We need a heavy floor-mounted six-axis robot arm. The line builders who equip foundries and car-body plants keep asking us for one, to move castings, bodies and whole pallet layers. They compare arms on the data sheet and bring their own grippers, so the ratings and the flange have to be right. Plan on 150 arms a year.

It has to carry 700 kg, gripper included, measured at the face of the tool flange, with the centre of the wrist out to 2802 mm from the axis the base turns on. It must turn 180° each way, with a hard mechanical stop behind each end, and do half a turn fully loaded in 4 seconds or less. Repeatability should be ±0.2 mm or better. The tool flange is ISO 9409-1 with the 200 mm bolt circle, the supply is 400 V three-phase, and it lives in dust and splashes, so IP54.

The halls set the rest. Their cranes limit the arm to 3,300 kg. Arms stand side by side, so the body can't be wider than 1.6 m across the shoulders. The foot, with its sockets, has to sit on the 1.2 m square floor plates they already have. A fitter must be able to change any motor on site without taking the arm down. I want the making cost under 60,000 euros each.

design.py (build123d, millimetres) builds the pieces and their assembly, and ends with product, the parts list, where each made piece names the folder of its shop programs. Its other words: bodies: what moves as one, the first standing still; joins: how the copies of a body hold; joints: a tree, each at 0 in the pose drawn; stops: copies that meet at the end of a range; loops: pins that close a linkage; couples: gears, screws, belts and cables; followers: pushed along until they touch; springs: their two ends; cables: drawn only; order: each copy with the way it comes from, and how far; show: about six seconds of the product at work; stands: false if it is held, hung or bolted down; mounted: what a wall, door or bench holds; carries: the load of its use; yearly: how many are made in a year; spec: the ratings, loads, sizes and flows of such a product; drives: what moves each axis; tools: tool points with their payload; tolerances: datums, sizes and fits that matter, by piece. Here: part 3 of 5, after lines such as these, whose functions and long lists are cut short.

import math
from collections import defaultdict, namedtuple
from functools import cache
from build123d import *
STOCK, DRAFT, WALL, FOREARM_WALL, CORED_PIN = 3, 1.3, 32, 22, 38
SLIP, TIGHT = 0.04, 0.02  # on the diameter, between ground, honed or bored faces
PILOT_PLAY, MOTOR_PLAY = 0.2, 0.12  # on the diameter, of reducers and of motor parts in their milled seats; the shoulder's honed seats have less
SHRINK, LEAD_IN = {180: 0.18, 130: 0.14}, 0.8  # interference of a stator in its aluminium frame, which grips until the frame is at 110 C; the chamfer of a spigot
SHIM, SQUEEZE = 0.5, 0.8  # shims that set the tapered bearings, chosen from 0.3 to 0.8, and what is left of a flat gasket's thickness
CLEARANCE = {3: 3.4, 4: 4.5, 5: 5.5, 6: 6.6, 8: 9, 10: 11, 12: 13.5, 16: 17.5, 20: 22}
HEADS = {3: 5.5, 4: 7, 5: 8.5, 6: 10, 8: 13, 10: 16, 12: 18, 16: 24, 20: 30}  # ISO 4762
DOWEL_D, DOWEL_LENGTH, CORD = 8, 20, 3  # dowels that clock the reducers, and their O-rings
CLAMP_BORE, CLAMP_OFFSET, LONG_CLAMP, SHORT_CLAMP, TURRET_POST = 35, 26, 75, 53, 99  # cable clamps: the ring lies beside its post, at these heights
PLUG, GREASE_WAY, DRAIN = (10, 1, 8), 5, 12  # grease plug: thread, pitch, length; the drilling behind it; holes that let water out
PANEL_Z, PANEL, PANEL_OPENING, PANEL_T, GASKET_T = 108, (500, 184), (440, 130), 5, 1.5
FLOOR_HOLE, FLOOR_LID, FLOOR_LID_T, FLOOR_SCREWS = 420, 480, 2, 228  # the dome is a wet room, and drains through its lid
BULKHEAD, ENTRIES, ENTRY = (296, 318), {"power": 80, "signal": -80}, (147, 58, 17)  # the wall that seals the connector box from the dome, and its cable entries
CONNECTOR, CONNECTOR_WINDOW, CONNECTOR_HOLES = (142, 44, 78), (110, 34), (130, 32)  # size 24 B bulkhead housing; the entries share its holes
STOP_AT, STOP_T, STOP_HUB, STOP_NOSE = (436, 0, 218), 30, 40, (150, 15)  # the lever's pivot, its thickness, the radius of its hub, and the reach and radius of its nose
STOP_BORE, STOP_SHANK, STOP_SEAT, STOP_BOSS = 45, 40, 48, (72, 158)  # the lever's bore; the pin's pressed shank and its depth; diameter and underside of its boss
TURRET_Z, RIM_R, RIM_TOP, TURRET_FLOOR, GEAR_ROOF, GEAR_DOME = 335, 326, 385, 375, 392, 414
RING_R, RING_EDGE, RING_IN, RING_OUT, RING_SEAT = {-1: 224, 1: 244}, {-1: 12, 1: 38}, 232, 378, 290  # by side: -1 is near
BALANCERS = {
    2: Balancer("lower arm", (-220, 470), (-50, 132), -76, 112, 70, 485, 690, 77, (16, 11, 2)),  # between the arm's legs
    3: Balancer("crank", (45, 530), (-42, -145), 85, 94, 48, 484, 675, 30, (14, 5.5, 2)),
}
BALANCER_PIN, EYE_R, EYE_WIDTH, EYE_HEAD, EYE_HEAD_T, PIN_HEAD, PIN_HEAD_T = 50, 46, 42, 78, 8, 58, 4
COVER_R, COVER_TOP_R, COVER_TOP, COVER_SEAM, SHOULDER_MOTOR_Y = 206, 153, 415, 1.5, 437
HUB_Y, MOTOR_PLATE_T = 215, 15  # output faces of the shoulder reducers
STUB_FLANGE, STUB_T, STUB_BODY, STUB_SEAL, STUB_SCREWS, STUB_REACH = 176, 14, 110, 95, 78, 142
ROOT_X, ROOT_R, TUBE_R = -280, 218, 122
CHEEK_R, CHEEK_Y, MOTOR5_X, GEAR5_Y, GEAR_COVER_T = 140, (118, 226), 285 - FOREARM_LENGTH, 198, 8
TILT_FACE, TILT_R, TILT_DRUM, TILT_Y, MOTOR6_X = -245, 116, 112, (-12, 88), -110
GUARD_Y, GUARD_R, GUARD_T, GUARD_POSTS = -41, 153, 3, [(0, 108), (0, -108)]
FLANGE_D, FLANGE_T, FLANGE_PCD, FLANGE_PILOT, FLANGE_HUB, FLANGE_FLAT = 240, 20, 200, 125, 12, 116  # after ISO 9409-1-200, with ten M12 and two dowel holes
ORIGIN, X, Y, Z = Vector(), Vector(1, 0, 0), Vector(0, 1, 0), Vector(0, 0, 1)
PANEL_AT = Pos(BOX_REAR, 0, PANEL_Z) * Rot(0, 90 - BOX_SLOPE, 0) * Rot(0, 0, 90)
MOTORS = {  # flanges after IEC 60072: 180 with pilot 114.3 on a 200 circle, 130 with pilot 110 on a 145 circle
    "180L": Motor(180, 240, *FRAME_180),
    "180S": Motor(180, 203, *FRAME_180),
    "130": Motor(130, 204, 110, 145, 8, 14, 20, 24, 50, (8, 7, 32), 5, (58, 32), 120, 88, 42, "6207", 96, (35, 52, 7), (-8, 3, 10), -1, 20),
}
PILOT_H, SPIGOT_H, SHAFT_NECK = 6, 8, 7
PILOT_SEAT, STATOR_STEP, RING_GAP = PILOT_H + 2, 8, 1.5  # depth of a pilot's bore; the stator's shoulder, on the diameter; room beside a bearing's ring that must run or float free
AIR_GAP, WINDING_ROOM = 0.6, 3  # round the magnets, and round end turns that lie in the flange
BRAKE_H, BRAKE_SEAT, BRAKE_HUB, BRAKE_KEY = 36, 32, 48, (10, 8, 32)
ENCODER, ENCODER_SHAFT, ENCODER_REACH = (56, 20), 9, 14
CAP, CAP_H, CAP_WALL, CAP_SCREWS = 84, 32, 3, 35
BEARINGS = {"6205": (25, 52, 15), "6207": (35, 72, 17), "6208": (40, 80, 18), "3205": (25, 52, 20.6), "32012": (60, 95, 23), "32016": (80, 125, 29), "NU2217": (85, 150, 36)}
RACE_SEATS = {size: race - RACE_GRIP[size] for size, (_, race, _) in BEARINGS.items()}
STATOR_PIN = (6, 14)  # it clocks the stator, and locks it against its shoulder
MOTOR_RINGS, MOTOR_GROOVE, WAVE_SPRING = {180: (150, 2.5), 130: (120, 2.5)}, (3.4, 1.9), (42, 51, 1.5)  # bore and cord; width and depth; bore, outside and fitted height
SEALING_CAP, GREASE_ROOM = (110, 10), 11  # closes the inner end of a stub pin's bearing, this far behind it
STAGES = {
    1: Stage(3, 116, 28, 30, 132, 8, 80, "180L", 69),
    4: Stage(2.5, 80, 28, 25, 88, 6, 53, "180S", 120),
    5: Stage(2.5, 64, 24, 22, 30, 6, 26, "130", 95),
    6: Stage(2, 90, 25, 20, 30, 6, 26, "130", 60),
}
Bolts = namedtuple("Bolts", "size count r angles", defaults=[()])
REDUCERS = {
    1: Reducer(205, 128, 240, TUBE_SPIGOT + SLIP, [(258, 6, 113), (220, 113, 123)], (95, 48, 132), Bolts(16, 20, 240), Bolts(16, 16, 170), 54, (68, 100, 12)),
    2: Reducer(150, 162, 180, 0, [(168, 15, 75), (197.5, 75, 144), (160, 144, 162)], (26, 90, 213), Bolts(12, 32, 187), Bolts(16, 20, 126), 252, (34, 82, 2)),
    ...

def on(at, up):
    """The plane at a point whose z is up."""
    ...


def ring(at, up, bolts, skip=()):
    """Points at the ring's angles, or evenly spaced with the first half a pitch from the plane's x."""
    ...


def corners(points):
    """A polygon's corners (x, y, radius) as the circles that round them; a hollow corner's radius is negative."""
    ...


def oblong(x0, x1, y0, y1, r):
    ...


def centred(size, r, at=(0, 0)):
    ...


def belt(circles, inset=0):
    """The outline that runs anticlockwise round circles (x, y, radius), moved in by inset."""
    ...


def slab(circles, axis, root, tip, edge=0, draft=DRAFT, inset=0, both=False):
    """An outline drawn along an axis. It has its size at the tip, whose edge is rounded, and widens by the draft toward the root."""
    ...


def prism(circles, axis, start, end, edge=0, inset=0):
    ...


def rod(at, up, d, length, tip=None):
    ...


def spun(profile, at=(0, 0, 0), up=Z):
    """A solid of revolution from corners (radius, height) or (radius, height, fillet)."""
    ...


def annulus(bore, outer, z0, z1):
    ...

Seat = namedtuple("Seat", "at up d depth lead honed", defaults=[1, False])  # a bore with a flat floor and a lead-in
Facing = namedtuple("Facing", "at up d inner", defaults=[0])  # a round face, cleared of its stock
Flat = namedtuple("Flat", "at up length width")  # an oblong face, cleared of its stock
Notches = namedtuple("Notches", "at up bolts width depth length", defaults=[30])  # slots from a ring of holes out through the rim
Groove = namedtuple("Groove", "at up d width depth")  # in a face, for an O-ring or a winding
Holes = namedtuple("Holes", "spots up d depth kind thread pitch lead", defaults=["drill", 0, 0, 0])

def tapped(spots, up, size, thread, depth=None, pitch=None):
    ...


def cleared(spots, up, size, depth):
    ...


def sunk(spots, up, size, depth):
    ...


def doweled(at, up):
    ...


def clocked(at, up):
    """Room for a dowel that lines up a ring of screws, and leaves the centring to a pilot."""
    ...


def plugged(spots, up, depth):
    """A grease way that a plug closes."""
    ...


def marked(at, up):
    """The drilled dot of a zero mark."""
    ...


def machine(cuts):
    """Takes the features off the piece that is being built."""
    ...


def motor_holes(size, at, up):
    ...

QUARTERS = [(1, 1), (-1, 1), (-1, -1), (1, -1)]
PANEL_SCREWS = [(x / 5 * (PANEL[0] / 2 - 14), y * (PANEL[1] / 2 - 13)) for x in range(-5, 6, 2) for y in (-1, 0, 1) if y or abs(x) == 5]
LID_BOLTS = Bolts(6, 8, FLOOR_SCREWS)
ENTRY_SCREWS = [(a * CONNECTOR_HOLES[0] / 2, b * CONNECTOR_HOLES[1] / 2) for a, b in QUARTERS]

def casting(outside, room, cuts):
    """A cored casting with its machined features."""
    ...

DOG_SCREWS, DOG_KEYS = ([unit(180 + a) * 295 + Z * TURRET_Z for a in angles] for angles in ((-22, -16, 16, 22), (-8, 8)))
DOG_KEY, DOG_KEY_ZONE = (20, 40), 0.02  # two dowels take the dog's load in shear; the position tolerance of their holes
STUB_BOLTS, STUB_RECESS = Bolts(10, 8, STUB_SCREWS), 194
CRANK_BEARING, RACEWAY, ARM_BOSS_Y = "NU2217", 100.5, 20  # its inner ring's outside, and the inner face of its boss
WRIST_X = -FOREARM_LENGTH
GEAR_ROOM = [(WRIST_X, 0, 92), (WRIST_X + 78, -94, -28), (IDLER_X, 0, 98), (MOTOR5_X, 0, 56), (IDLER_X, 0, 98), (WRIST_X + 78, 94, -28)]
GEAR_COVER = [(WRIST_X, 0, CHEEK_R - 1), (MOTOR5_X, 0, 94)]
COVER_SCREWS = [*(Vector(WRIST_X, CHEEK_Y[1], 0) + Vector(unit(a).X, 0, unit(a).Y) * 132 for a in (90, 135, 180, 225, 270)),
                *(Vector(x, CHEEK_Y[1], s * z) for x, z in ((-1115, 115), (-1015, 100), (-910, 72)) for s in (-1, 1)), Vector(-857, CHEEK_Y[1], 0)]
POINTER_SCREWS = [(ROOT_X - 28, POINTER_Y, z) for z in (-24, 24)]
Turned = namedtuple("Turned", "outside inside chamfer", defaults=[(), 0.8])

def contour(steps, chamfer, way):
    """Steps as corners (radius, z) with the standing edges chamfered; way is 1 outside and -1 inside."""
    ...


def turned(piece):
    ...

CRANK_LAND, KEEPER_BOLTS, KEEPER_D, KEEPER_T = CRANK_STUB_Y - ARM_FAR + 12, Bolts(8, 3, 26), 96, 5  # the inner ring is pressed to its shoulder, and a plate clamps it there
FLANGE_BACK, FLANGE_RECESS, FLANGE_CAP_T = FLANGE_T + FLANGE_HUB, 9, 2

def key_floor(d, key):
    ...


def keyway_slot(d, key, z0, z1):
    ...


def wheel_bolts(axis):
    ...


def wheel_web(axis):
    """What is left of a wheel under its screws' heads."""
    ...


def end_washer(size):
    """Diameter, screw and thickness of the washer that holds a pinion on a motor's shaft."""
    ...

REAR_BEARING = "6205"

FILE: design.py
ENCODER_BOLTS, CAP_SPOTS = Bolts(3, 2, 23), [(a * CAP_SCREWS, b * CAP_SCREWS) for a, b in QUARTERS]
CAP_FOOT, CAP_CHAMFER, CAP_PLUG_Z, CAP_GASKET_T = 4, 23, 16, 1
LEAD_WAYS = Bolts(6, 2, 33)  # the thermistor's sleeved pair passes under the brake and through the end shield by either of these
BRAKE_BOLTS, BRAKE_SINK = Bolts(5, 4, 32), 5.5  # they draw the brake to the end shield from behind, under the encoder's cap
SCALLOP, SCALLOP_LENGTH = 26, 56  # at the rear, beside each flute
TIE_PLAY = 1.5  # round a tie bolt in the frame, whose holes are left as extruded


def motor_levels(m):
    """Inner faces of flange and end shield."""
    return m.flange + SPIGOT_H, m.length - m.shield - SPIGOT_H


def pinwheel(x, y, z):
    return [Vector(x, y, z).rotate(Axis.Z, 90 * k) for k in range(4)]


def tie_spots(m, z):
    return pinwheel(m.ties[1], m.ties[0], z)


def flute(m):
    """Radius of a corner's flute, and how far its walls lie from the axes."""
    r = HEADS[m.screw] / 2 + 3
    return r, m.pcd / 2 * math.sqrt(0.5) - r


def scallops(m, z, depth):
    return [Seat(p, Z, SCALLOP, depth, 0) for p in pinwheel(4 - flute(m)[1], m.side / 2 + 1, z)]


def frame_outline(m):
    """A square with a flute in each corner, down which the flange's screws are driven."""
    half, (radius, inner) = m.side / 2, flute(m)
    quarter = [(half, inner, 5), (inner, inner, radius), (inner, half, 5)]
    return corners([(*tuple(Vector(x, y).rotate(Axis.Z, 90 * k))[:2], r) for k in range(4) for x, y, r in quarter])


def flange_outline(m):
    return oblong(-m.side / 2, m.side / 2, -m.side / 2, m.side / 2, 12)


def flange_cuts(m):
    inner, race, width = motor_levels(m)[0], RACE_SEATS[m.front], BEARINGS[m.front][2]
    floor = inner - width - RING_GAP  # the seat's shoulder bears on the outer ring alone
    (near, far), sunk_by = end_turns(m), inner - winding_span(m)[0]
    return {"inside": [Seat(Z * inner, Z, race, width, 0.5), Seat(Z * (inner - width), Z, BEARINGS[m.front][1] - 8, RING_GAP, 0), Seat(Z * floor, Z, m.seal[0] + 9, floor + PILOT_H, 0),
                       cleared(ring(Z * m.flange, Z, Bolts(m.screw, 4, m.pcd / 2)), Z, m.screw, m.flange), tapped(tie_spots(m, m.flange), Z, m.tie, m.flange - 4.5, m.flange - 2.5)],
            "recess": [Groove(Z * inner, Z, near + far, far - near + 2 * WINDING_ROOM, sunk_by + WINDING_ROOM)] * (sunk_by > 0),
            "outside": [Seat(-Z * PILOT_H, -Z, m.seal[1], m.seal[2], 0.5), Groove(ORIGIN, -Z, sum(MOTOR_RINGS[m.side]), *MOTOR_GROOVE)]}


def shield_cuts(m):
    """The end shield has its z = 0 on the frame."""
    race, width = BEARINGS[REAR_BEARING][1] + TIGHT, RING_GAP + BEARINGS[REAR_BEARING][2] + WAVE_SPRING[2]  # the rear bearing floats on its wave spring, clear of the brake
    return {"inside": [Seat(-Z * SPIGOT_H, -Z, race, width, 0.5), Seat(Z * (width - SPIGOT_H), -Z, WAVE_SPRING[0], 2, 0),
                       Notches(-Z * SPIGOT_H, -Z, LEAD_WAYS, LEAD_WAYS.size, SPIGOT_H - 0.5, frame_mouths(m)[1] / 2 + 4 - LEAD_WAYS.r),
                       cleared(ring(-Z * SPIGOT_H, -Z, BRAKE_BOLTS), -Z, BRAKE_BOLTS.size, SPIGOT_H + m.shield - BRAKE_SINK + 1)],
            "outside": [*scallops(m, m.shield, m.shield + 0.5), Holes([Z * m.shield], Z, 14, m.shield), Holes(ring(Z * m.shield, Z, LEAD_WAYS), Z, LEAD_WAYS.size, m.shield + SPIGOT_H - 2),
                        cleared(tie_spots(m, m.shield), Z, m.tie, m.shield), sunk(tie_spots(m, m.shield), Z, m.tie, m.tie + 1),
                        sunk(ring(Z * m.shield, Z, BRAKE_BOLTS), Z, BRAKE_BOLTS.size, BRAKE_SINK),
                        tapped(ring(Z * m.shield, Z, ENCODER_BOLTS), Z, 3, 6, 7.5), tapped([(*p, m.shield) for p in CAP_SPOTS], Z, 4, 9)]}

def plug_z(m):
    return motor_levels(m)[1] - BRAKE_H / 2


def winding_span(m):
    front, rear = motor_levels(m)
    return front + m.winding[0], rear - BRAKE_H - m.winding[1]


def end_turns(m):
    """Their inner and outer radius."""
    return m.rotor / 2 + AIR_GAP + 3, m.stator / 2 - 7


def core_span(m):
    """The laminations, between the end windings."""
    z0, z1 = winding_span(m)
    return z0 + m.winding[2], z1 - m.winding[2]


def frame_mouths(m):
    """The frame's bore at the flange and at the end shield."""
    return (m.stator - STATOR_STEP, m.stator)[::m.entry]


def frame_bore(m):
    """The stator goes in from the wider end, and stops on a shoulder."""
    (front, rear), shoulder = frame_mouths(m), core_span(m)[::m.entry][0]
    return [(front, m.flange, shoulder), (rear, shoulder, m.length - m.shield)]


def stator_pin_at(m):
    return Vector(m.side / 2, m.pin, winding_span(m)[1] - 28)


def frame_cuts(m):
    return {"rear": scallops(m, m.length - m.shield, SCALLOP_LENGTH - m.shield),
            "holes": [tapped([(m.side / 2, 0, plug_z(m))], X, 20, 16, 20, 1.5), Holes([stator_pin_at(m)], X, STATOR_PIN[0], STATOR_PIN[1], "ream")]}


def spigot(at, up, d, height):
    return spun([(0, 0), (d / 2, 0), (d / 2, height - LEAD_IN), (d / 2 - LEAD_IN, height), (0, height)], at, up)


def motor_pilot(m):
    """The 180 flange centres a shoulder motor on its reducer."""
    return m.pilot - (SLIP if m.side == 180 else MOTOR_PLAY)


def motor_shaft(m):
    """The pinion is clamped against the front journal's end, and each bearing is pressed against a shoulder of the size that its ring needs."""
    front, rear = motor_levels(m)
    (small, _, width), journal = BEARINGS[REAR_BEARING], rear + RING_GAP
    return Turned([(m.shaft - TIGHT, -m.stub, -SHAFT_NECK), (BEARINGS[m.front][0] + TIGHT / 2, -SHAFT_NECK, front), (m.core, front, rear - BRAKE_H - 4),
                   (BRAKE_SEAT - TIGHT, rear - BRAKE_H - 4, journal), (small + TIGHT / 2, journal, journal + width),
                   (ENCODER_SHAFT - TIGHT, journal + width, m.length + ENCODER_REACH)], chamfer=0.5)


def keyseats(m):
    """Shaft diameter, key and the key's middle, at the pinion and at the brake."""
    return [(m.shaft, m.key, 5 + m.key[2] / 2 - m.stub), (BRAKE_SEAT, BRAKE_KEY, motor_levels(m)[1] - BRAKE_H / 2)]


def shaft_cuts(m):
    size = 10 if m.side == 180 else 8
    return [tapped([-Z * m.stub], -Z, size, 20), tapped([Z * (m.length + ENCODER_REACH)], Z, 4, 10)]


@cache
def make_motor_flange(size):
    m = MOTORS[size]
    with BuildPart() as flange:
        add(prism(flange_outline(m), "Z", 0, m.flange))
        add([spigot(ORIGIN, -Z, motor_pilot(m), PILOT_H), spigot(Z * m.flange, Z, frame_mouths(m)[0] - MOTOR_PLAY, SPIGOT_H)])
        for cuts in flange_cuts(m).values():
            machine(cuts)
    return flange.part


@cache
def make_motor_frame(size):
    m = MOTORS[size]
    with BuildPart() as frame:
        add(prism(frame_outline(m), "Z", m.flange, m.length - m.shield))
        bore = contour(frame_bore(m), LEAD_IN, -1)
        add([spun([(0, m.flange), *bore, (0, m.length - m.shield)]), *(rod(p, Z, m.tie + TIE_PLAY, m.length) for p in tie_spots(m, 0))], mode=Mode.SUBTRACT)
        for cuts in frame_cuts(m).values():
            machine(cuts)
    return frame.part


@cache
def make_end_shield(size):
    m = MOTORS[size]
    with BuildPart() as shield:
        add(prism(frame_outline(m), "Z", 0, m.shield))
        add(spigot(ORIGIN, -Z, frame_mouths(m)[1] - MOTOR_PLAY, SPIGOT_H))
        for cuts in shield_cuts(m).values():
            machine(cuts)
    return shield.part


@cache
def make_motor_shaft(size):
    m = MOTORS[size]
    with BuildPart() as shaft:
        add(turned(motor_shaft(m)))
        for d, (width, _, length), z in keyseats(m):
            add(prism([(0, z + a * (length - width) / 2, width / 2) for a in (-1, 1)], "X", key_floor(d, (width,)), d), mode=Mode.SUBTRACT)
        machine(shaft_cuts(m))
    return shaft.part


def cap_outline():
    a, b = CAP / 2 - 1, CAP / 2 - 1 - CAP_CHAMFER
    return corners([(x, y, 8) for x, y in ((a, -b), (a, b), (b, a), (-b, a), (-a, b), (-a, -b), (-b, -a), (b, -a))])


SOCKET_UP = X.rotate(Axis.Y, -DRAFT)  # square to the cap's drafted wall
SOCKET_AT = Vector(CAP / 2 - 1 + (CAP_H - CAP_PLUG_Z) * math.tan(math.radians(DRAFT)), 0, CAP_PLUG_Z)
SOCKET_WALL = CAP_WALL * (1 + math.tan(math.radians(DRAFT)))
CAP_CUTS = [Holes([SOCKET_AT], SOCKET_UP, 12.2, CAP_WALL + 1)]


@cache
def cap_moulding():
    with BuildPart() as cap:
        add(slab(oblong(-CAP / 2, CAP / 2, -CAP / 2, CAP / 2, 6), "Z", 0, CAP_FOOT))
        add(slab(cap_outline(), "Z", CAP_FOOT, CAP_H, 3))
        add(slab(cap_outline(), "Z", 0, CAP_H - CAP_WALL, 1, inset=CAP_WALL), mode=Mode.SUBTRACT)
        add([rod((*p, 0), Z, CLEARANCE[4], CAP_FOOT) for p in CAP_SPOTS], mode=Mode.SUBTRACT)
    return cap.part


@cache
def make_encoder_cap():
    with BuildPart() as cap:
        add(cap_moulding())
        machine(CAP_CUTS)
    return cap.part


# ================================================================ shoulder plate and cover, stop dog
# The motor plate is a cup: one bore sits on the reducer's ground spigot and the other takes the motor's pilot, so that the two are in line within 0.03.
# The cover's hub is a machined spacer between plate and motor, and centres nothing. Its rim is faced with its foot, and stands clear of the turret by the seam.
PLATE_BOLTS = ring(Z * MOTOR_PLATE_T, Z, REDUCERS[2].outer)
PLATE_Y = HUB_Y + REDUCERS[2].case[1][2]
PLATE_R, PLATE_CUP, PLATE_ROOF, PLATE_HUB, PLATE_HUB_TOP = REDUCERS[2].case[1][0] - 2, 173, (24, 45), 66, SHOULDER_MOTOR_Y - PLATE_Y - 0.5
PLATE_PLUGS = [(up * PLATE_CUP + Z * 28, up) for up in (X, -X)]  # drain under the reducer's lowest point and fill over its highest
MOTOR_PLATE_CUTS = {
    "inside": [Facing(ORIGIN, -Z, 2 * PLATE_R + 8, 300), Seat(ORIGIN, -Z, 2 * REDUCERS[2].case[2][0], 20, honed=True)],
    "outside": [Facing(Z * PLATE_HUB_TOP, Z, 2 * PLATE_HUB + 8, 80), Seat(Z * PLATE_HUB_TOP, Z, MOTORS["180L"].pilot, PILOT_SEAT, 0.5, honed=True)],
    "rings": [Facing(Z * PLATE_ROOF[1], Z, 260, 2 * PLATE_HUB + 3), Facing(Z * MOTOR_PLATE_T, Z, 2 * PLATE_R + 8, 2 * PLATE_CUP + 4)],
    "holes": [cleared(PLATE_BOLTS, Z, 12, MOTOR_PLATE_T + 2), tapped(motor_holes("180L", Z * PLATE_ROOF[1], Z), Z, 12, PLATE_ROOF[1] - PLATE_ROOF[0] + 4),
              *(plugged([at], up, 26) for at, up in PLATE_PLUGS)],
}
COVER_FOOT = PLATE_Y + PLATE_ROOF[1]  # the cover has its z = 0 on the plate
COVER_H, COVER_RIM, COVER_PAD, COVER_BORE = SHOULDER_MOTOR_Y - COVER_FOOT, RING_OUT - COVER_FOOT + COVER_SEAM, 93, 2 * PLATE_HUB + 10
COVER_CUTS = {
    "inside": [Facing(Z * COVER_RIM, -Z, 2 * COVER_R + 8, 2 * COVER_R - 24), Facing(ORIGIN, -Z, 244, COVER_BORE - 10)],
    "outside": [Flat(Z * COVER_H, Z, 200, 200)],
    "holes": [cleared(motor_holes("180L", Z * COVER_H, Z), Z, 12, COVER_H + 5), *(Holes([at + up * (COVER_R - PLATE_CUP) - Z * PLATE_ROOF[1]], up, 12, 14) for at, up in PLATE_PLUGS)],
}


@cache
def plate_outside():
    rim, roof, top = MOTOR_PLATE_T + STOCK, PLATE_ROOF[1], PLATE_HUB_TOP + STOCK
    return spun([(0, -STOCK), (PLATE_R + 0.5, -STOCK), (PLATE_R, rim), (PLATE_CUP + 0.4, rim), (PLATE_CUP, 35, 3), (150, roof - 1), (128, roof - 1), (126, roof + STOCK),
                 (PLATE_HUB + 0.8, roof + STOCK), (PLATE_HUB, top), (0, top)])


def plate_room():
    bore, roof = REDUCERS[2].case[2][0] - STOCK, PLATE_ROOF[0]
    return spun([(0, -20), (bore, -20), (bore, 17), (154, 17), (153, 31, 4), (136, 31, 4), (130, roof, 4), (46, roof, 4), (45, PLATE_HUB_TOP + 20), (0, PLATE_HUB_TOP + 20)])


@cache
def make_motor_plate():
    return casting(plate_outside(), plate_room(), MOTOR_PLATE_CUTS)


@cache
def cover_outside():
    top = COVER_TOP - COVER_FOOT
    with BuildPart() as cover:
        add(spun([(0, -STOCK), (116, -STOCK), (118, top - 7, 3), (COVER_TOP_R - 2, top - 7), (COVER_R - 6.5, top - 25),
                  (COVER_R - 6, COVER_RIM - STOCK), (COVER_R, COVER_RIM - STOCK), (COVER_R - 0.6, top - 20, 8), (COVER_TOP_R, top), (0, top)]))
        add(slab(oblong(-COVER_PAD, COVER_PAD, -COVER_PAD, COVER_PAD, 14), "Z", top - 2, COVER_H + STOCK, draft=3))
    return cover.part


def cover_room():
    return rod(-Z * 20, Z, COVER_BORE, COVER_H + 40)


@cache
def make_shoulder_cover():
    return casting(cover_outside(), cover_room(), COVER_CUTS)


DOG_T, DOG_DROP, DOG_GUSSET = 28, 107, (66, 42)  # the gussets beside its finger: how far they reach to each side, and how far down
DOG_OUTLINE = corners([(-326, 0, 260), (-288, 142, 10), (-238, 124, 8), (-276, 0, 260), (-238, -124, 8), (-288, -142, 10)])
DOG_HOLES, DOG_SINK = [p - Z * (TURRET_Z + DOG_T) for p in DOG_SCREWS], 10
DOG_CUTS = {"holes": [cleared(DOG_HOLES, -Z, 12, DOG_T + 4), Holes([p - Z * TURRET_Z for p in DOG_KEYS], Z, DOG_KEY[0], DOG_KEY[1] / 2 + 2, "ream"), marked((-314, 0, 10 - DOG_DROP), -X)],
            "under": [sunk(DOG_HOLES, -Z, 12, DOG_SINK)]}


def dog_outside(stock=0):
    with BuildPart() as dog:
        add(slab(DOG_OUTLINE, "Z", stock, -DOG_T, 2))
        add(slab(oblong(-314, -272, -22, 22, 6), "Z", stock, -DOG_DROP, 3, draft=3))
        reach, drop = DOG_GUSSET
        half = [(reach, 2 - DOG_T, 0.5), (reach - 1, -DOG_T - 2, 1), (28, -DOG_T - 10, 36), (21, -DOG_T - drop, 1)]
        add(prism(corners(half + [(-y, z, r) for y, z, r in half[::-1]]), "X", -320, -260) & slab(oblong(-303, -276, -reach - 4, reach + 4, 4), "Z", 0, -DOG_DROP + 20, draft=2))
    return dog.part


@cache
def make_stop_dog():
    return casting(dog_outside(), None, DOG_CUTS)


# ================================================================ sheet pieces
# A sheet is its outline, its thickness, round holes (x, y, diameter) and windows.
Sheet = namedtuple("Sheet", "outline thickness holes windows", defaults=[(), ()])
PANEL_FACE, GEAR_GASKET_T, POINTER_T = SQUEEZE * GASKET_T + PANEL_T, 1, 5
CONNECTORS, CONNECTOR_REACH = [(-148, -34), (-148, 34)], 14  # axes 1 to 3; axes 4 to 6 and the signals
BOARD, BOARD_T, BOARD_AT, BOARD_HOLES, STANDOFF = (120, 80), 1.6, (110, 0), (112, 72), 12
BOARD_PLUGS, BOARD_INLET, PLUG_HEIGHT = {axis: (-30 + 30 * ((axis - 1) % 3), 28 - 14 * ((axis - 1) // 3)) for axis in range(1, 7)}, (0, -3), 7
BOARD_CELL, CELL_PEGS = (4, -24), 17  # the holder of the backup cell
BOARD_TOP = PANEL_AT * on((*BOARD_AT, PANEL_FACE - STANDOFF - BOARD_T), -Z).location
CONNECTOR_SCREWS = [(x + a * CONNECTOR_HOLES[0] / 2, y + b * CONNECTOR_HOLES[1] / 2) for x, y in CONNECTORS for a, b in QUARTERS]
BOARD_SCREWS = [(a * BOARD_HOLES[0] / 2, b * BOARD_HOLES[1] / 2) for a, b in QUARTERS]
GEAR_COVER_HOLES = [(p.X, p.Z, CLEARANCE[6]) for p in COVER_SCREWS]
GUARD_OUTLINE = [(0, 0, GUARD_R), (-48, 143, 8), (-54, 112, -16), (-94, 84, 10), (-94, -84, 10), (-54, -112, -16), (-48, -143, 8)]
SHEETS = {
    "panel": Sheet(centred(PANEL, 8), PANEL_T, [*((*p, CLEARANCE[6]) for p in PANEL_SCREWS)], [centred(CONNECTOR_WINDOW, 3, p) for p in CONNECTORS]),
    "panel gasket": Sheet(centred(PANEL, 8), GASKET_T, [(*p, CLEARANCE[6]) for p in PANEL_SCREWS], [centred(PANEL_OPENING, 15)]),
    "floor lid": Sheet([(0, 0, FLOOR_LID / 2)], FLOOR_LID_T, [*((p.X, p.Y, CLEARANCE[6]) for p in ring(ORIGIN, Z, LID_BOLTS)), (0, 0, DRAIN)]),
    "stop lever": Sheet([(-STOP_NOSE[0], 0, STOP_NOSE[1]), (0, 0, STOP_HUB)], STOP_T),
    "gear cover": Sheet(GEAR_COVER, GEAR_COVER_T, GEAR_COVER_HOLES),
    "gear gasket": Sheet(GEAR_COVER, GEAR_GASKET_T, GEAR_COVER_HOLES, [GEAR_ROOM]),
    "cap gasket": Sheet(centred((CAP, CAP), 6), CAP_GASKET_T, [(*p, CLEARANCE[4]) for p in CAP_SPOTS], [[(x, y, r - CAP_WALL + 0.7) for x, y, r in cap_outline()]]),
    "stub shim": Sheet([(0, 0, STUB_FLANGE / 2)], SHIM, [*((p.X, p.Y, CLEARANCE[10]) for p in ring(ORIGIN, Z, STUB_BOLTS)), (0, 0, STUB_BODY + 1)]),
    "keeper": Sheet([(0, 0, KEEPER_D / 2)], KEEPER_T, [(p.X, p.Y, CLEARANCE[KEEPER_BOLTS.size]) for p in ring(ORIGIN, Z, KEEPER_BOLTS)]),
    "guard": Sheet(GUARD_OUTLINE, GUARD_T, [*((*p, CLEARANCE[8]) for p in GUARD_POSTS), *((-72, y, CLEARANCE[6]) for y in (-68, 68))]),
    "flange cap": Sheet([(0, 0, FLANGE_PILOT / 2 - 0.5)], FLANGE_CAP_T, [(0, 0, CLEARANCE[4])]),
    "pointer": Sheet(corners([(-331, -38, 4), (-286, -38, 4), (-274, -13, 8), (-186, -12, 3), (-186, 12, 3), (-274, 13, 8), (-286, 38, 4), (-331, 38, 4)]), POINTER_T,
                     [(x, z, CLEARANCE[5]) for x, _, z in POINTER_SCREWS]),
}
GEAR5_PLUGS = [Vector(WRIST_X, side * (GEAR_ROOM[0][2] - 7)) for side in (-1, 1)]  # fill and drain, at the gear room's edge
SHEET_CUTS = {
    "panel": [Holes([(*p, PANEL_T) for p in CONNECTOR_SCREWS], Z, 5.4, PANEL_T + 1), Holes([(BOARD_AT[0] + x, BOARD_AT[1] + y, PANEL_T) for x, y in BOARD_SCREWS], Z, 4.2, PANEL_T + 1)],  # for clinch nuts and standoffs
    "stop lever": [Holes([Z * STOP_T], Z, STOP_BORE, STOP_T + 2)],
    "gear cover": [plugged(GEAR5_PLUGS, -Z, GEAR_COVER_T + 10)],
}


@cache
def make_sheet(name):
    sheet = SHEETS[name]
    with BuildPart() as piece:
        with BuildSketch():
            add(Face(belt(sheet.outline)))
            for x, y, d in sheet.holes:
                with Locations((x, y)):
                    Circle(d / 2, mode=Mode.SUBTRACT)
            for window in sheet.windows:
                add(Face(belt(window)), mode=Mode.SUBTRACT)
        extrude(amount=sheet.thickness, dir=Z)
        machine(SHEET_CUTS.get(name, []))
    return piece.part


@cache
def make_encoder_board():
    with BuildPart() as board:
        with BuildSketch():
            Rectangle(*BOARD)
            with Locations(*BOARD_SCREWS, *((BOARD_CELL[0] + a * CELL_PEGS / 2, BOARD_CELL[1]) for a in (-1, 1))):
                Circle(1.6, mode=Mode.SUBTRACT)
        extrude(amount=BOARD_T)
    return board.part


# ================================================================ bought parts
RUN = 0.1  # between the parts of a bought unit


def ridge(r, z0, z1, height=2):
    middle, half = (z0 + z1) / 2, (z1 - z0) / 4
    return [(r, z0), (r, middle - half), (r + height, middle - half + abs(height)), (r + height, middle + half - abs(height)), (r, middle + half), (r, z1)]


def solid_of(profile, cuts=(), less=()):
    with BuildPart() as part:
        add(spun(profile))
        machine(cuts)
        for shape in less:
            add(shape, mode=Mode.SUBTRACT)
    return part.part


CASE_SINK, CASE_WINDOW = {4: 48, 6: 9}, (46, 18)
CASE_DRAIN = Vector(0, REDUCERS[1].case[0][0], 15)  # at the foot of axis 1's grease room
CARRIER_GRIP = {1: 80, 2: 100, 5: 60}  # under the heads of the screws that pass through a carrier
LIDDED = 4  # this reducer's case covers its carrier's back, so the carrier's dowel is pressed into the casting instead


def case_seat(axis):
    """The radius of a case's spigot, the height of its shoulder, and the way in which the spigot points."""
    case = REDUCERS[axis].case
    if axis == 5:
        return case[0][0], case[0][2], Z
    return *case[-1 if axis == 6 else 1][:2], -Z if axis == 2 else Z


def pilot_play(axis):
    """The shoulder's reducers share their line with the crank's bearing, and have ground pilots: the three lie within 0.05 of it."""
    return 1.5 * TIGHT if axis == 2 else PILOT_PLAY


def o_ring_seat(axis):
    """Bore of the O-ring in a case's spigot, and its height."""
    radius, shoulder, up = case_seat(axis)
    return round(2 * radius - 1.6 * CORD, 1), CHEEK_Y[0] - TILT_Y[1] + 12 if axis == 5 else shoulder + (5 if up.Z > 0 else 8)


def case_cuts(axis):
    r, (_, shoulder, up) = REDUCERS[axis], case_seat(axis)
    dowel = doweled((r.outer.r, 0, shoulder), up)
    if axis == 1:
        return [dowel, tapped(ring(Z * shoulder, Z, r.outer), Z, 16, 34), plugged([CASE_DRAIN], Y, r.case[0][0] - r.r)]
    if axis == 5:
        return [dowel, tapped(ring(Z * shoulder, Z, r.outer), Z, r.outer.size, 23)]
    holes = cleared(ring(Z * shoulder, up, r.outer), up, r.outer.size, r.length)
    return [dowel, holes] + ([sunk(ring(Z * r.case[0][1], -Z, r.outer), -Z, r.outer.size, CASE_SINK[axis])] if axis in CASE_SINK else [])


def carrier_cuts(axis):
    r = REDUCERS[axis]
    dowel, spots = (clocked if axis == LIDDED else doweled)((r.inner.r, 0, 0), -Z), ring(Z * r.length, Z, r.inner)
    if axis not in CARRIER_GRIP:
        return [dowel, tapped(ring(ORIGIN, -Z, r.inner), -Z, r.inner.size, 2 * r.inner.size + 4)]
    return [dowel, cleared(spots, Z, r.inner.size, r.length), sunk(spots, Z, r.inner.size, r.length - CARRIER_GRIP[axis])]


def wheel_seat(axis):
    """Where a reducer's input carries its wheel, and which way that face looks."""
    _, z0, z1 = REDUCERS[axis].drive
    return (Z * z0, -Z) if z0 < 0 else (Z * z1, Z)


def input_cuts(axis):
    return [tapped(ring(*wheel_seat(axis), wheel_bolts(axis)), wheel_seat(axis)[1], STAGES[axis].screw, 2 * STAGES[axis].screw + 4)] if axis in STAGES else []


def input_span(axis):
    r = REDUCERS[axis]
    return max(r.drive[1], 0), min(r.drive[2], r.length)


@cache
def make_reducer_case(axis):
    r = REDUCERS[axis]
    z0, z1 = r.case[0][1], r.case[-1][2]
    bore = ridge(r.r + RUN, 16, r.length - 16, 4)
    floor, z = o_ring_seat(axis)
    less = [spun(annulus(floor, floor + 3 * CORD, z - 0.7 * CORD, z + 0.7 * CORD))]
    if axis == 4:  # windows at the screws' heads
        width, height = CASE_WINDOW
        less += [Rot(0, 0, (k + 0.5) * 360 / r.outer.count) * Pos(ROOT_R, 0, z0 + CASE_SINK[4] - height / 2) * Box(30, width, height, mode=Mode.PRIVATE) for k in range(r.outer.count)]
    lid = [(r.drive[0] + RUN, z1), (r.drive[0] + RUN, r.length + 1), (r.r + RUN, r.length + 1)] if axis == LIDDED else [(r.r + RUN, z1)]
    plays = [PILOT_PLAY, pilot_play(axis), TIGHT if axis == 2 else PILOT_PLAY]  # the shoulder's motor plate is centred on a ground spigot
    return solid_of([(radius - play / 2, z) for (radius, *ends), play in zip(r.case, plays) for z in ends] + [*lid, *bore[-2:0:-1], (r.r + RUN, z0)], case_cuts(axis), less)


@cache
def make_reducer_carrier(axis):
    r = REDUCERS[axis]
    (low, high), pilot = input_span(axis), (r.pilot - pilot_play(axis)) / 2
    room = ridge(r.drive[0] + RUN, low, high)
    nest = [(0, low - RUN - 10 * (low == 0)), (room[0][0], low - RUN - 10 * (low == 0)), *room[1:-1], (room[0][0], high + RUN), (0, high + RUN)]
    return solid_of([(r.bore / 2, -6), (pilot - LEAD_IN, -6), (pilot, LEAD_IN - 6), (pilot, 0), (r.r, 0), *ridge(r.r, 16, r.length - 16, 4)[1:-1], (r.r, r.length), (r.bore / 2, r.length)],
                    carrier_cuts(axis), [spun(nest)])


@cache
def make_reducer_input(axis):
    r = REDUCERS[axis]
    radius, z0, z1 = r.drive
    bore = r.bore / 2 + 3 if r.bore else 0
    with BuildPart() as part:
        add(spun([(bore, z0), (radius, z0), *ridge(radius, *input_span(axis))[1:-1], (radius, z1), (bore, z1)]))
        if axis in STAGES:
            pilot = STAGES[axis].pilot / 2 - TIGHT
            add(spun([(bore, 0), (pilot, 0), (pilot, 6 - LEAD_IN), (pilot - LEAD_IN, 6), (bore, 6)], *wheel_seat(axis)))
        else:
            m = MOTORS["180L"]
            add([rod(Z * z1, -Z, m.shaft, m.stub), keyway_slot(m.shaft, m.key, z1 - m.stub, z1)], mode=Mode.SUBTRACT)
        machine(input_cuts(axis))
    return part.part


@cache
def make_bearing(size, outer):
    bore, race, width = BEARINGS[size]
    edge = race / 2 if outer else bore / 2
    return solid_of([(edge, 0), *ridge(bore / 2 + 0.16 * (race - bore) + RUN * outer, 0, width, -1), (edge, width)])


@cache
def make_roller_bearing(outer):
    bore, race, width = BEARINGS[CRANK_BEARING]
    track, rib = RACEWAY / 2, race / 2 - 10
    if outer:
        return solid_of([(race / 2, 0), (race / 2, width), (rib, width), (rib, width - 6), (track + RUN / 2, width - 6), (track + RUN / 2, 6), (rib, 6), (rib, 0)])
    return turned(Turned([(RACEWAY, 0, width)], [(bore, 0, width)], 1))


@cache
def make_lip_seal(bore, outer, width):
    r, big = bore / 2 - 0.2, outer / 2 + 0.15
    return solid_of([(r + 2, 0), (r, width * 0.3), (r + 1.5, width * 0.6), (r + 1.5, width), (big, width), (big, 0), (big - 2, 0), (big - 2, width - 2), (r + 3.5, width - 2), (r + 3.5, 0)])


@cache
def make_sealing_cap():
    r, width = SEALING_CAP[0] / 2 + 0.15, SEALING_CAP[1]
    return solid_of([(0, 0), (r, 0), (r, width), (r - 2, width), (r - 2, 2), (0, 2)])


@cache
def make_ring(bore, outer, height):
    """A shim ring, or a wave spring at its fitted height."""
    return solid_of(annulus(bore, outer, 0, height))


@cache
def make_o_ring(bore, cord):
    return Solid.make_torus((bore + cord) / 2, cord / 2)


@cache
def make_dowel(d, length):
    return turned(Turned([(d, 0, length)], chamfer=max(0.6, d // 10)))


@cache
def make_grease_plug():
    """DIN 906; z = 0 is its top."""
    with BuildPart() as plug:
        add(turned(Turned([(PLUG[0], -PLUG[2], 0)], chamfer=0.6)))
        with BuildSketch():
            RegularPolygon(2.5, 6, major_radius=False)
        extrude(amount=-4, mode=Mode.SUBTRACT)
    return plug.part


@cache
def make_stator(size):
    m = MOTORS[size]
    (z0, z1), (front, rear) = winding_span(m), core_span(m)
    gap, (inside, coil), back = m.rotor / 2 + AIR_GAP, end_turns(m), (m.stator + SHRINK[m.side]) / 2
    pin, r = stator_pin_at(m), STATOR_PIN[0] / 2 + TIGHT
    slot = prism([(pin.Y, pin.Z + a, r) for a in (-0.2, 0.2)], "X", pin.X - STATOR_PIN[1] - 0.5, pin.X)
    return solid_of([(inside, z0), (coil, z0), (coil, front), (back - LEAD_IN, front), (back, front + LEAD_IN), (back, rear - LEAD_IN), (back - LEAD_IN, rear), (coil, rear), (coil, z1),
                     (inside, z1), (inside, rear), (gap, rear), (gap, front), (inside, front)], less=[slot])


@cache
def make_rotor(size):
    """The magnets on their sleeve, whose lip stops on the shaft's rear shoulder."""
    m = MOTORS[size]
    (front, rear), shoulder, bore, lip = core_span(m), motor_shaft(m).outside[2][2], (m.core + SLIP) / 2, BRAKE_SEAT / 2 + 0.3
    return solid_of([(bore + LEAD_IN, front), (m.rotor / 2, front), (m.rotor / 2, rear), (bore + 4, rear), (bore + 4, shoulder + 2), (lip, shoulder + 2), (lip, shoulder),
                     (bore, shoulder), (bore, front + LEAD_IN)])


def brake_disc(m, gap):
    """The hub with its friction disc; z = 0 is on the end shield, where the magnet's body lies."""
    hub, disc = BRAKE_HUB / 2 + gap, m.brake / 2 - 10 + gap
    return [(hub, 2 - BRAKE_H - gap), (hub, 6 - BRAKE_H - gap), (disc, 6 - BRAKE_H - gap), (disc, 12 - BRAKE_H + gap), (hub, 12 - BRAKE_H + gap), (hub, -2 + gap)]


BRAKE_CUTS = [tapped(ring(ORIGIN, Z, BRAKE_BOLTS), Z, BRAKE_BOLTS.size, 15)]


@cache
def make_brake(size):
    m, bore = MOTORS[size], BRAKE_HUB / 2 + RUN
    return solid_of([(bore, 0), (m.brake / 2, 0), (m.brake / 2, -BRAKE_H), (bore, -BRAKE_H), *brake_disc(m, RUN)[1:-1]], BRAKE_CUTS)


@cache
def make_brake_hub(size):
    disc = brake_disc(MOTORS[size], 0)
    return solid_of([(BRAKE_SEAT / 2, disc[0][1]), *disc, (BRAKE_SEAT / 2, disc[-1][1])], less=[keyway_slot(BRAKE_SEAT, BRAKE_KEY, -BRAKE_H, 0)])


@cache
def make_encoder():
    d, height = ENCODER
    return solid_of([(d / 2, 0), (d / 2, height), (4.5, height), (4.5, 17), *ridge(8 + RUN, 0, 17)[::-1]], [cleared(ring(Z * height, Z, ENCODER_BOLTS), Z, 3, height)])


@cache
def make_encoder_hub():
    return solid_of([(ENCODER_SHAFT / 2, 1), (8, 1), *ridge(8, 0, 17)[1:-1], (8, ENCODER_REACH + 2), (2.25, ENCODER_REACH + 2), (2.25, ENCODER_REACH), (ENCODER_SHAFT / 2, ENCODER_REACH)])


@cache
def make_key(width, height, length):
    """DIN 6885 A, tight in the shaft and sliding in the hub; it stands on x = 0 and lies along z."""
    return prism([(0, a * (length - width) / 2, (width + TIGHT) / 2) for a in (-1, 1)], "X", 0, height)


ANGLE_PLUGS = {"power": (20, 1.5, 8, 24, 28, 40), "signal": (12, 1, 10, 19, 48, 40)}  # thread, pitch, its length; diameter, height and reach of the plug


@cache
def make_angle_plug(kind):
    """A socket with its keyed plug, which leaves toward +x."""
    thread, _, length, d, height, reach = ANGLE_PLUGS[kind]
    with BuildPart() as plug:
        add([rod(ORIGIN, -Z, thread, length), rod(ORIGIN, Z, d - 2, height), rod((-d / 2, 0, height), X, d, reach + d / 2)])
        add(rod((reach - 14, 0, height), X, d + 4, 10))
    return plug.part


POWER_PLUG_H, POWER_OUTLET = 52, (22, 41)


@cache
def make_power_plug():
    with BuildPart() as plug:
        add([rod(ORIGIN, -Z, 20, 8), prism(centred((44, 44), 5), "Z", 0, 30), rod(Z * 30, Z, 32, POWER_PLUG_H - 30), rod(Z * POWER_OUTLET[1], X, 19, POWER_OUTLET[0])])
    return plug.part


@cache
def make_connector():
    with BuildPart() as housing:
        add([prism(centred(CONNECTOR[:2], 4), "Z", 0, 4), prism(centred((118, 42), 6), "Z", 4, CONNECTOR[2]), prism(centred((104, 28), 3), "Z", -CONNECTOR_REACH, 0)])
        add(prism(centred((108, 32), 4), "Z", CONNECTOR[2] - 20, CONNECTOR[2]), mode=Mode.SUBTRACT)
        machine([cleared([(a * CONNECTOR_HOLES[0] / 2, b * CONNECTOR_HOLES[1] / 2, 4) for a, b in QUARTERS], Z, 4, 4)])
    return housing.part


@cache
def make_buffer(d, height):
    return solid_of([(0, -14), (5, -14), (5, 0), (d / 2, 0), (d / 2, height, 4), (0, height)])


NECK, PISTON = 62, 30  # from a gas spring's eye to its barrel or rod, and the piston's length


def rod_length(b):
    """From the piston's back to the middle of the eye."""
    return b.shut - 90


@cache
def make_balancer_eye():
    with BuildPart() as eye:
        add([rod(-Y * EYE_WIDTH / 2, Y, 2 * EYE_R, EYE_WIDTH), rod(-Z * NECK, Z, EYE_WIDTH - 2, NECK - 30)])
        add(rod(-Y * EYE_WIDTH, Y, BALANCER_PIN + SLIP, 2 * EYE_WIDTH), mode=Mode.SUBTRACT)
    return eye.part


@cache
def make_balancer_barrel(axis):
    b = BALANCERS[axis]
    low, high, top = b.shut - rod_length(b), b.open - rod_length(b) + PISTON, b.shut - NECK - 20
    r, bore, gland = b.barrel / 2, b.barrel / 2 - 11 + RUN, b.rod / 2 + RUN
    with BuildPart() as barrel:
        add(make_balancer_eye().mirror(Plane.XY))
        add(spun([(0, NECK), (r, NECK, 6), (r, top, 6), (gland, top), (gland, high), (bore, high), (bore, low), (0, low)]))
    return barrel.part


@cache
def make_balancer_rod(axis):
    b = BALANCERS[axis]
    back, piston = -rod_length(b), b.barrel / 2 - 11
    return solid_of([(0, back), (piston, back), (piston, back + PISTON), (b.rod / 2, back + PISTON), (b.rod / 2, -NECK), (0, -NECK)])


@cache
def make_cable_clamp(height, post, bore, loop=(CLAMP_BORE, CLAMP_OFFSET, 5)):
    """A cushioned ring beside a post; the cables run along y."""
    inside, offset, wall = loop
    centre = Vector(offset, -10, height)
    with BuildPart() as clamp:
        add([rod(ORIGIN, Z, 16, post), rod(centre, Y, inside + 2 * wall, 20)])
        add([rod(ORIGIN, Z, bore, post), rod(centre, Y, inside, 20)], mode=Mode.SUBTRACT)
    return clamp.part


def lane(axis):
    """Where an axis's cable lies in a row of six."""
    return (3, 0, 5, 1, 2, 4)[axis - 1] - 2.5


CABLE_D = {"power": {1: 17, 2: 17, 3: 17, 4: 12, 5: 10, 6: 10}, "signal": dict.fromkeys(range(1, 7), 8)}
ENTRY_PITCH = {"power": 17, "signal": 14}

@cache
def make_cable_entry(kind):
    """A split frame with a gasket, whose grommets seal and grip each cable."""
    with BuildPart() as frame:
        add(prism(centred(ENTRY[:2], 6), "Z", 0, ENTRY[2]))
        add([rod(X * ENTRY_PITCH[kind] * lane(axis), Z, d, ENTRY[2]) for axis, d in CABLE_D[kind].items()], mode=Mode.SUBTRACT)
        machine([cleared([(*p, ENTRY[2]) for p in ENTRY_SCREWS], Z, 5, ENTRY[2])])
    return frame.part


LUG_REACH = 30


@cache
def make_cable_lug():
    with BuildPart() as lug:
        add([prism([(0, 0, 8), (-14, 0, 4)], "Z", 0, 1), rod((-14, 0, 3), -X, 6, LUG_REACH - 14)])
        add(rod(ORIGIN, Z, 8.4, 1), mode=Mode.SUBTRACT)
    return lug.part


@cache
def make_clinch_nut():
    return solid_of([(2, -0.9), (2.7, -0.9), (2.7, 0), (3.95, 0), (3.95, 2), (2, 2)])


@cache
def make_socket_nut():
    """ISO 4035 M12 x 1."""
    with BuildPart() as nut:
        with BuildSketch():
            RegularPolygon(9, 6, major_radius=False)
        extrude(amount=6)
        add(spun([(6, 0), (9, 0), (10.4, 1.1), (10.4, 4.9), (9, 6), (6, 6)]), mode=Mode.INTERSECT)
    return nut.part


@cache
def make_set_screw(size, length):
    with BuildPart() as screw:
        add(spun([(0, -length), (size / 2 - 0.6, -length), (size / 2, 0.6 - length), (size / 2, 0), (0, 0)]))
        with BuildSketch():
            RegularPolygon(size / 4, 6, major_radius=False)
        extrude(amount=-0.6 * size, mode=Mode.SUBTRACT)
    return screw.part


@cache
def make_washer(d, screw, thickness):
    return solid_of(annulus(CLEARANCE[screw], d, 0, thickness))


@cache
def make_standoff():
    return solid_of(annulus(3, 4.2, 0, STANDOFF))


@cache
def make_cap_screw(size, length):
    head = HEADS[size] / 2
    with BuildPart() as screw:
        add(spun([(0, -length), (size / 2 - 0.6, -length), (size / 2, 0.6 - length), (size / 2, 0), (head, 0), (head, 0.9 * size), (0.88 * head, size), (0, size)]))
        with BuildSketch(Plane.XY.offset(size)):
            RegularPolygon({3: 2.5, 4: 3, 5: 4, 6: 5, 8: 6, 10: 8, 12: 10, 16: 14, 20: 17}[size] / 2, 6, major_radius=False)
        extrude(amount=-0.55 * size, mode=Mode.SUBTRACT)
    return screw.part


@cache
def make_button_screw(size, length):
    head, height = {4: 3.8, 5: 4.75, 6: 5.25, 8: 7}[size], 0.55 * size
    with BuildPart() as screw:
        add(spun([(0, -length), (size / 2 - 0.5, -length), (size / 2, 0.5 - length), (size / 2, 0), (head, 0), (head, 0.2 * height), (0.8 * head, 0.7 * height), (0.5 * head, height), (0, height)]))
        with BuildSketch(Plane.XY.offset(height)):
            RegularPolygon({4: 2.5, 5: 3, 6: 4, 8: 5}[size] / 2, 6, major_radius=False)
        extrude(amount=-0.6 * height, mode=Mode.SUBTRACT)
    return screw.part


# ================================================================ assembly, in the order in which it is built
# Every screw but the earth's goes in with thread locker, which also seals those that open into a grease room. The faces between reducers, motor plates, covers
# and castings, and between a motor's flange, frame and shield, get anaerobic flange sealant. Neither is drawn
places, bodies, plugs = defaultdict(list), defaultdict(list), {}
joins, joints, loops, springs, couples, drives, stops, followers = [], [], [], [], [], [], [], []
WORLD = Location()


def copy(name, body, place):
    """Adds a copy of a piece to a body, and gives its name."""
    places[name].append(place)
    bodies[body].append(f"{name}-{len(places[name])}")
    return bodies[body][-1]


def point(frame, at=ORIGIN):
    return [round(v, 4) for v in (frame * Pos(at)).position]


def way(frame, up):
    return [round(v, 6) for v in (frame * Pos(up)).position - frame.position]


def seat(frame, at, up):
    return frame * on(at, up).location


def put(copies, frame=None, up=Z, travel=100):
    step = {"put": [copies] if isinstance(copies, str) else copies}
    return step if frame is None else {**step, "from": way(frame, up), "travel": travel}


def group(name, steps, frame, up, travel):
    return [{"group": name, "steps": steps}, put("@" + name, frame, up, travel)]


def screws(size, length, body, frame, spots, up, kind="Screw"):
    return put([copy(f"{kind} M{size}x{length}", body, seat(frame, p, up)) for p in spots], frame, up, length + 2)


def hinge(name, parent, body, frame, axis, **more):
    joints.append({"name": name, "type": "hinge", "on": parent, "moves": body, "at": point(frame), "axis": way(frame, axis), **more})


def bearing(size, place, housing, shaft):
    """Both rings; housing and shaft are each a body and the copy on which the ring is pressed, if any."""
    rings = [copy(f"Bearing {size} {name}", body, place) for name, (body, _) in (("outer ring", housing), ("inner ring", shaft))]
    joins.extend([r, host, "press"] for r, (_, host) in zip(rings, (housing, shaft)) if host)
    return rings


def lip_seal(size, body, place, host):
    seal = copy("Lip seal {}x{}x{}".format(*size), body, place)
    joins.append([seal, host, "press"])
    return seal


def grease_plugs(body, frame, spots, up):
    return put([copy("Grease plug", body, seat(frame, Vector(p) - up * 2, up)) for p in spots], frame, up, 30)


def dowel(body, host, frame, radius, level=0, up=Z):
    """Pressed into the host; frame is the reducer's."""
    pin = copy(f"Dowel {DOWEL_D}x{DOWEL_LENGTH}", body, frame * Pos(radius, 0, level - DOWEL_LENGTH / 2))
    joins.append([pin, host, "press"])
    return put(pin, frame, up, 15)


def buffer(body, frame, at, up, name="Buffer"):
    return put(copy(name, body, seat(frame, at, up)), frame, up, 20)


def cable_clamp(height, body, frame, wall, *out):
    """A clamp that is screwed on through the wall behind it; out is its way out, in the frame of its link."""
    place = CLAMPS[body]
    return [{"put": [copy(f"Cable clamp {height}", body, place)], "path": [way(place, Z), *(way(frame, move) for move in out)]}, screws(8, 5 * math.ceil(wall / 5 + 2), body, place, [-Z * wall], -Z)]


def spacer_clamp(name, body, place, post):
    """A clamp whose screw goes down through its post."""
    return [put(copy(name, body, place), place, Z, 10), screws(8, 5 * ((post + 14) // 5), body, place, [Z * post], Z)]


def servo(axis, size, body, at, phase=0, leads=(0, 0)):
    """Builds the motor of an axis on the bench, with its pinion if it has one. Gives the steps and the pinion.
    phase turns the rotor, leads the power plug and the signal plug."""
    m, rotor, spin = MOTORS[size], f"rotor {axis}", at * Rot(0, 0, phase)
    front, rear = motor_levels(m)
    flange, frame = copy(f"Motor flange {m.side}", body, at), copy(f"Motor frame {size}", body, at)
    shield = copy(f"End shield {m.side}", body, at * Pos(0, 0, m.length - m.shield))
    shaft, magnets, stator = copy(f"Motor shaft {size}", rotor, spin), copy(f"Rotor {size}", rotor, spin), copy(f"Stator {size}", body, at)
    keys = [copy("Key {}x{}x{}".format(*key), rotor, spin * Pos(key_floor(d, key), 0, z)) for d, key, z in keyseats(m)]
    brake = [copy(f"Brake {m.side}", body, at * Pos(0, 0, rear)), copy(f"Brake hub {m.side}", rotor, spin * Pos(0, 0, rear))]
    back, journal = at * Pos(0, 0, m.length), at * Pos(0, 0, rear + RING_GAP)
    encoder = [copy("Encoder", body, back), copy("Encoder hub", rotor, back)]
    pin = copy("Dowel {}x{}".format(*STATOR_PIN), body, seat(at, stator_pin_at(m), -X))
    joins.extend([[magnets, shaft, "glue"], [stator, frame, "press"], [pin, frame, "press"], *([k, shaft, "press"] for k in keys)])
    cap = back * Pos(0, 0, SQUEEZE * CAP_GASKET_T)
    power_at, signal_at = seat(at, (m.side / 2, 0, plug_z(m)), X) * Rot(0, 0, leads[0]), seat(cap, SOCKET_AT, SOCKET_UP) * Rot(0, 0, leads[1])
    straight = m.side == 180
    (_, _, _, _, height, reach), (_, _, _, _, signal_height, signal_reach) = ANGLE_PLUGS.values()
    reach, height = POWER_OUTLET if straight else (reach, height)
    plugs[axis] = {"power": (body, power_at * Pos(reach, 0, height)), "signal": (body, signal_at * Pos(signal_reach, 0, signal_height)), "motor": (size, body, at)}
    tie = m.length - m.tie - m.flange + 11 if m.side == 180 else m.length - m.tie - m.flange + 7
    steps = [
        put(flange),
        put(lip_seal(m.seal, body, at * Pos(0, 0, -PILOT_H), flange), at, -Z, 12),
        *group(f"rotor {axis}", [put(shaft), put(magnets, at, Z, m.length), put(bearing(m.front, at * Pos(0, 0, front - BEARINGS[m.front][2]), (body, flange), (rotor, shaft)), at, -Z, 100),
                                 put(keys[1], spin, X, 12)], at, Z, 100),  # the flange is warmed for the outer ring
        put(keys[0], spin, X, 12),
        *group(f"frame {axis}", [put(frame), put(stator, at, Z * m.entry, m.length), put(pin, at, X, 20)], at, Z, m.length + 20),  # the frame is warmed to 150 C for its stator
        put(brake, at, Z, 100),
        put(bearing(REAR_BEARING, journal, (body, None), (rotor, shaft)), at, Z, 60),  # pressed home by its inner ring, while that lies open
        *group(f"shield {axis}", [put(shield), put(copy("Wave spring", body, journal * Pos(0, 0, BEARINGS[REAR_BEARING][2])), at, -Z, 20)], at, Z, 100),
        screws(m.tie, tie, body, at, tie_spots(m, m.length - m.tie - 1), Z, "Tie bolt"),
        screws(BRAKE_BOLTS.size, 35, body, back, ring(-Z * BRAKE_SINK, Z, BRAKE_BOLTS), Z),
        put(encoder, at, Z, 20),
        screws(4, 10, rotor, back, [Z * (ENCODER_REACH + 2)], Z),
        screws(3, 25, body, back, ring(Z * ENCODER[1], Z, ENCODER_BOLTS), Z),
        put(copy("Cap gasket", body, back), at, Z, 30),
        *group(f"cap {axis}", [put(copy("Encoder cap", body, cap)), put(copy("Signal plug", body, signal_at), cap, SOCKET_UP, 12),
                               put(copy("Socket nut", body, seat(cap, SOCKET_AT - SOCKET_UP * SOCKET_WALL, -SOCKET_UP)), cap, -SOCKET_UP, 10)], at, Z, 40),
        screws(4, 12, body, cap, [(*p, CAP_FOOT) for p in CAP_SPOTS], Z),
        put(copy("Power plug" if straight else "Angled power plug", body, power_at), at, X, 12),
        put(copy("O-ring {}x{}".format(*MOTOR_RINGS[m.side]), body, at * Pos(0, 0, MOTOR_GROOVE[1] - MOTOR_RINGS[m.side][1] / 2)), at, -Z, 10),
    ]
    pinion = None
    if axis in STAGES:
        d, screw, thickness = end_washer(size)
        pinion = copy(f"Pinion {axis}", rotor, spin * Pos(0, 0, -SHAFT_NECK - STAGES[axis].length))
        steps += [put(pinion, at, -Z, m.stub), put(copy(f"End washer {d}", rotor, seat(at, -Z * (m.stub + 1), -Z)), at, -Z, 90),
                  screws(screw, 20, rotor, at, [-Z * (m.stub + 1 + thickness)], -Z)]
    hinge(rotor, body, rotor, at, Z)
    drives.append({"joint": f"axis {axis}", "by": [stator, magnets], "brake": True, **dict(zip(("rated", "peak", "speed"), RATINGS[axis]))})
    return steps, pinion


def fit_motor(axis, size, body, at, steps, length=None, door=None):
    """door: the way out sideways, for a motor that stands inside a housing."""
    m = MOTORS[size]
    bench, *fitting = *group(f"motor {axis}", steps, at, Z, 200), screws(m.screw, length or {180: 35, 130: 25}[m.side], body, at, motor_holes(size, Z * m.flange, Z), Z)
    if door:
        fitting = [{"put": step["put"], "path": [way(at, Z * lift), door]} for step, lift in zip(fitting, (100, m.length + 30))]
    return [bench, *fitting]


def reducer(axis, kind, case, carrier, holder, spin):
    """Case and carrier are each a body and a place; the input turns on the body that holds the motor. Gives the three parts, and the steps that make them ready."""
    driven = f"input {axis}" if axis in STAGES else f"rotor {axis}"
    parts = [copy(f"Reducer {kind} case", *case), copy(f"Reducer {kind} carrier", *carrier), copy(f"Reducer {kind} input", driven, spin)]
    if axis in STAGES:
        hinge(driven, holder, driven, spin, Z)
    r, (_, shoulder, up), (bore, z) = REDUCERS[kind], case_seat(kind), o_ring_seat(kind)
    couples.append({"follows": driven, "drive": f"axis {axis}", "ratio": -r.ratio, "between": [parts[2], parts[1 if holder == case[0] else 0]], "unit": True})
    steps = [put(parts), put(copy(f"O-ring {bore:g}x{CORD}", case[0], case[1] * Pos(0, 0, z)), case[1], Z, r.length), dowel(case[0], parts[0], case[1], r.outer.r, shoulder, up)]
    if kind != LIDDED:
        steps.append(dowel(carrier[0], parts[1], carrier[1], r.inner.r, 0, -Z))
    return parts, steps


def fit_wheel(axis, spin):
    """Screws the wheel to a reducer's input. Gives the steps and the wheel."""
    s, at = STAGES[axis], seat(spin, *wheel_seat(axis))
    wheel = copy(f"Wheel {axis}", f"input {axis}", at)
    grip = wheel_web(axis)
    return [put(wheel, at, Z, 40), screws(s.screw, 5 * ((grip + 2 * s.screw) // 5), f"input {axis}", at, ring(Z * grip, Z, wheel_bolts(axis)), Z)], wheel


def mesh(follower, driver, teeth, between):
    """A spur pair; teeth are the follower's and the driver's."""
    axes = [Vector(next(j["axis"] for j in joints if j["name"] == name)) for name in (follower, driver)]
    couples.append({"follows": follower, "drive": driver, "ratio": -round(axes[0].dot(axes[1])) * teeth[1] / teeth[0], "between": between})


def facing(frame, at, up, toward):
    """A place on a face with its x toward a given side."""
    return frame * Plane(at, x_dir=toward, z_dir=up).location


def stub_screws(body, place):
    return screws(STUB_BOLTS.size, 25, body, place, ring(Z * (STUB_T - 8), Z, STUB_BOLTS), Z, "Painted screw")


def stub_pin(body, frame, at, up):
    """A stub pin, on the shim that sets its tapered bearing."""
    face = seat(frame, at, up)
    place = face * Pos(0, 0, SHIM)
    return [put(copy("Stub shim", body, face), frame, up, 60), put(copy("Stub pin", body, place), frame, up, STUB_REACH + 60), stub_screws(body, place)]
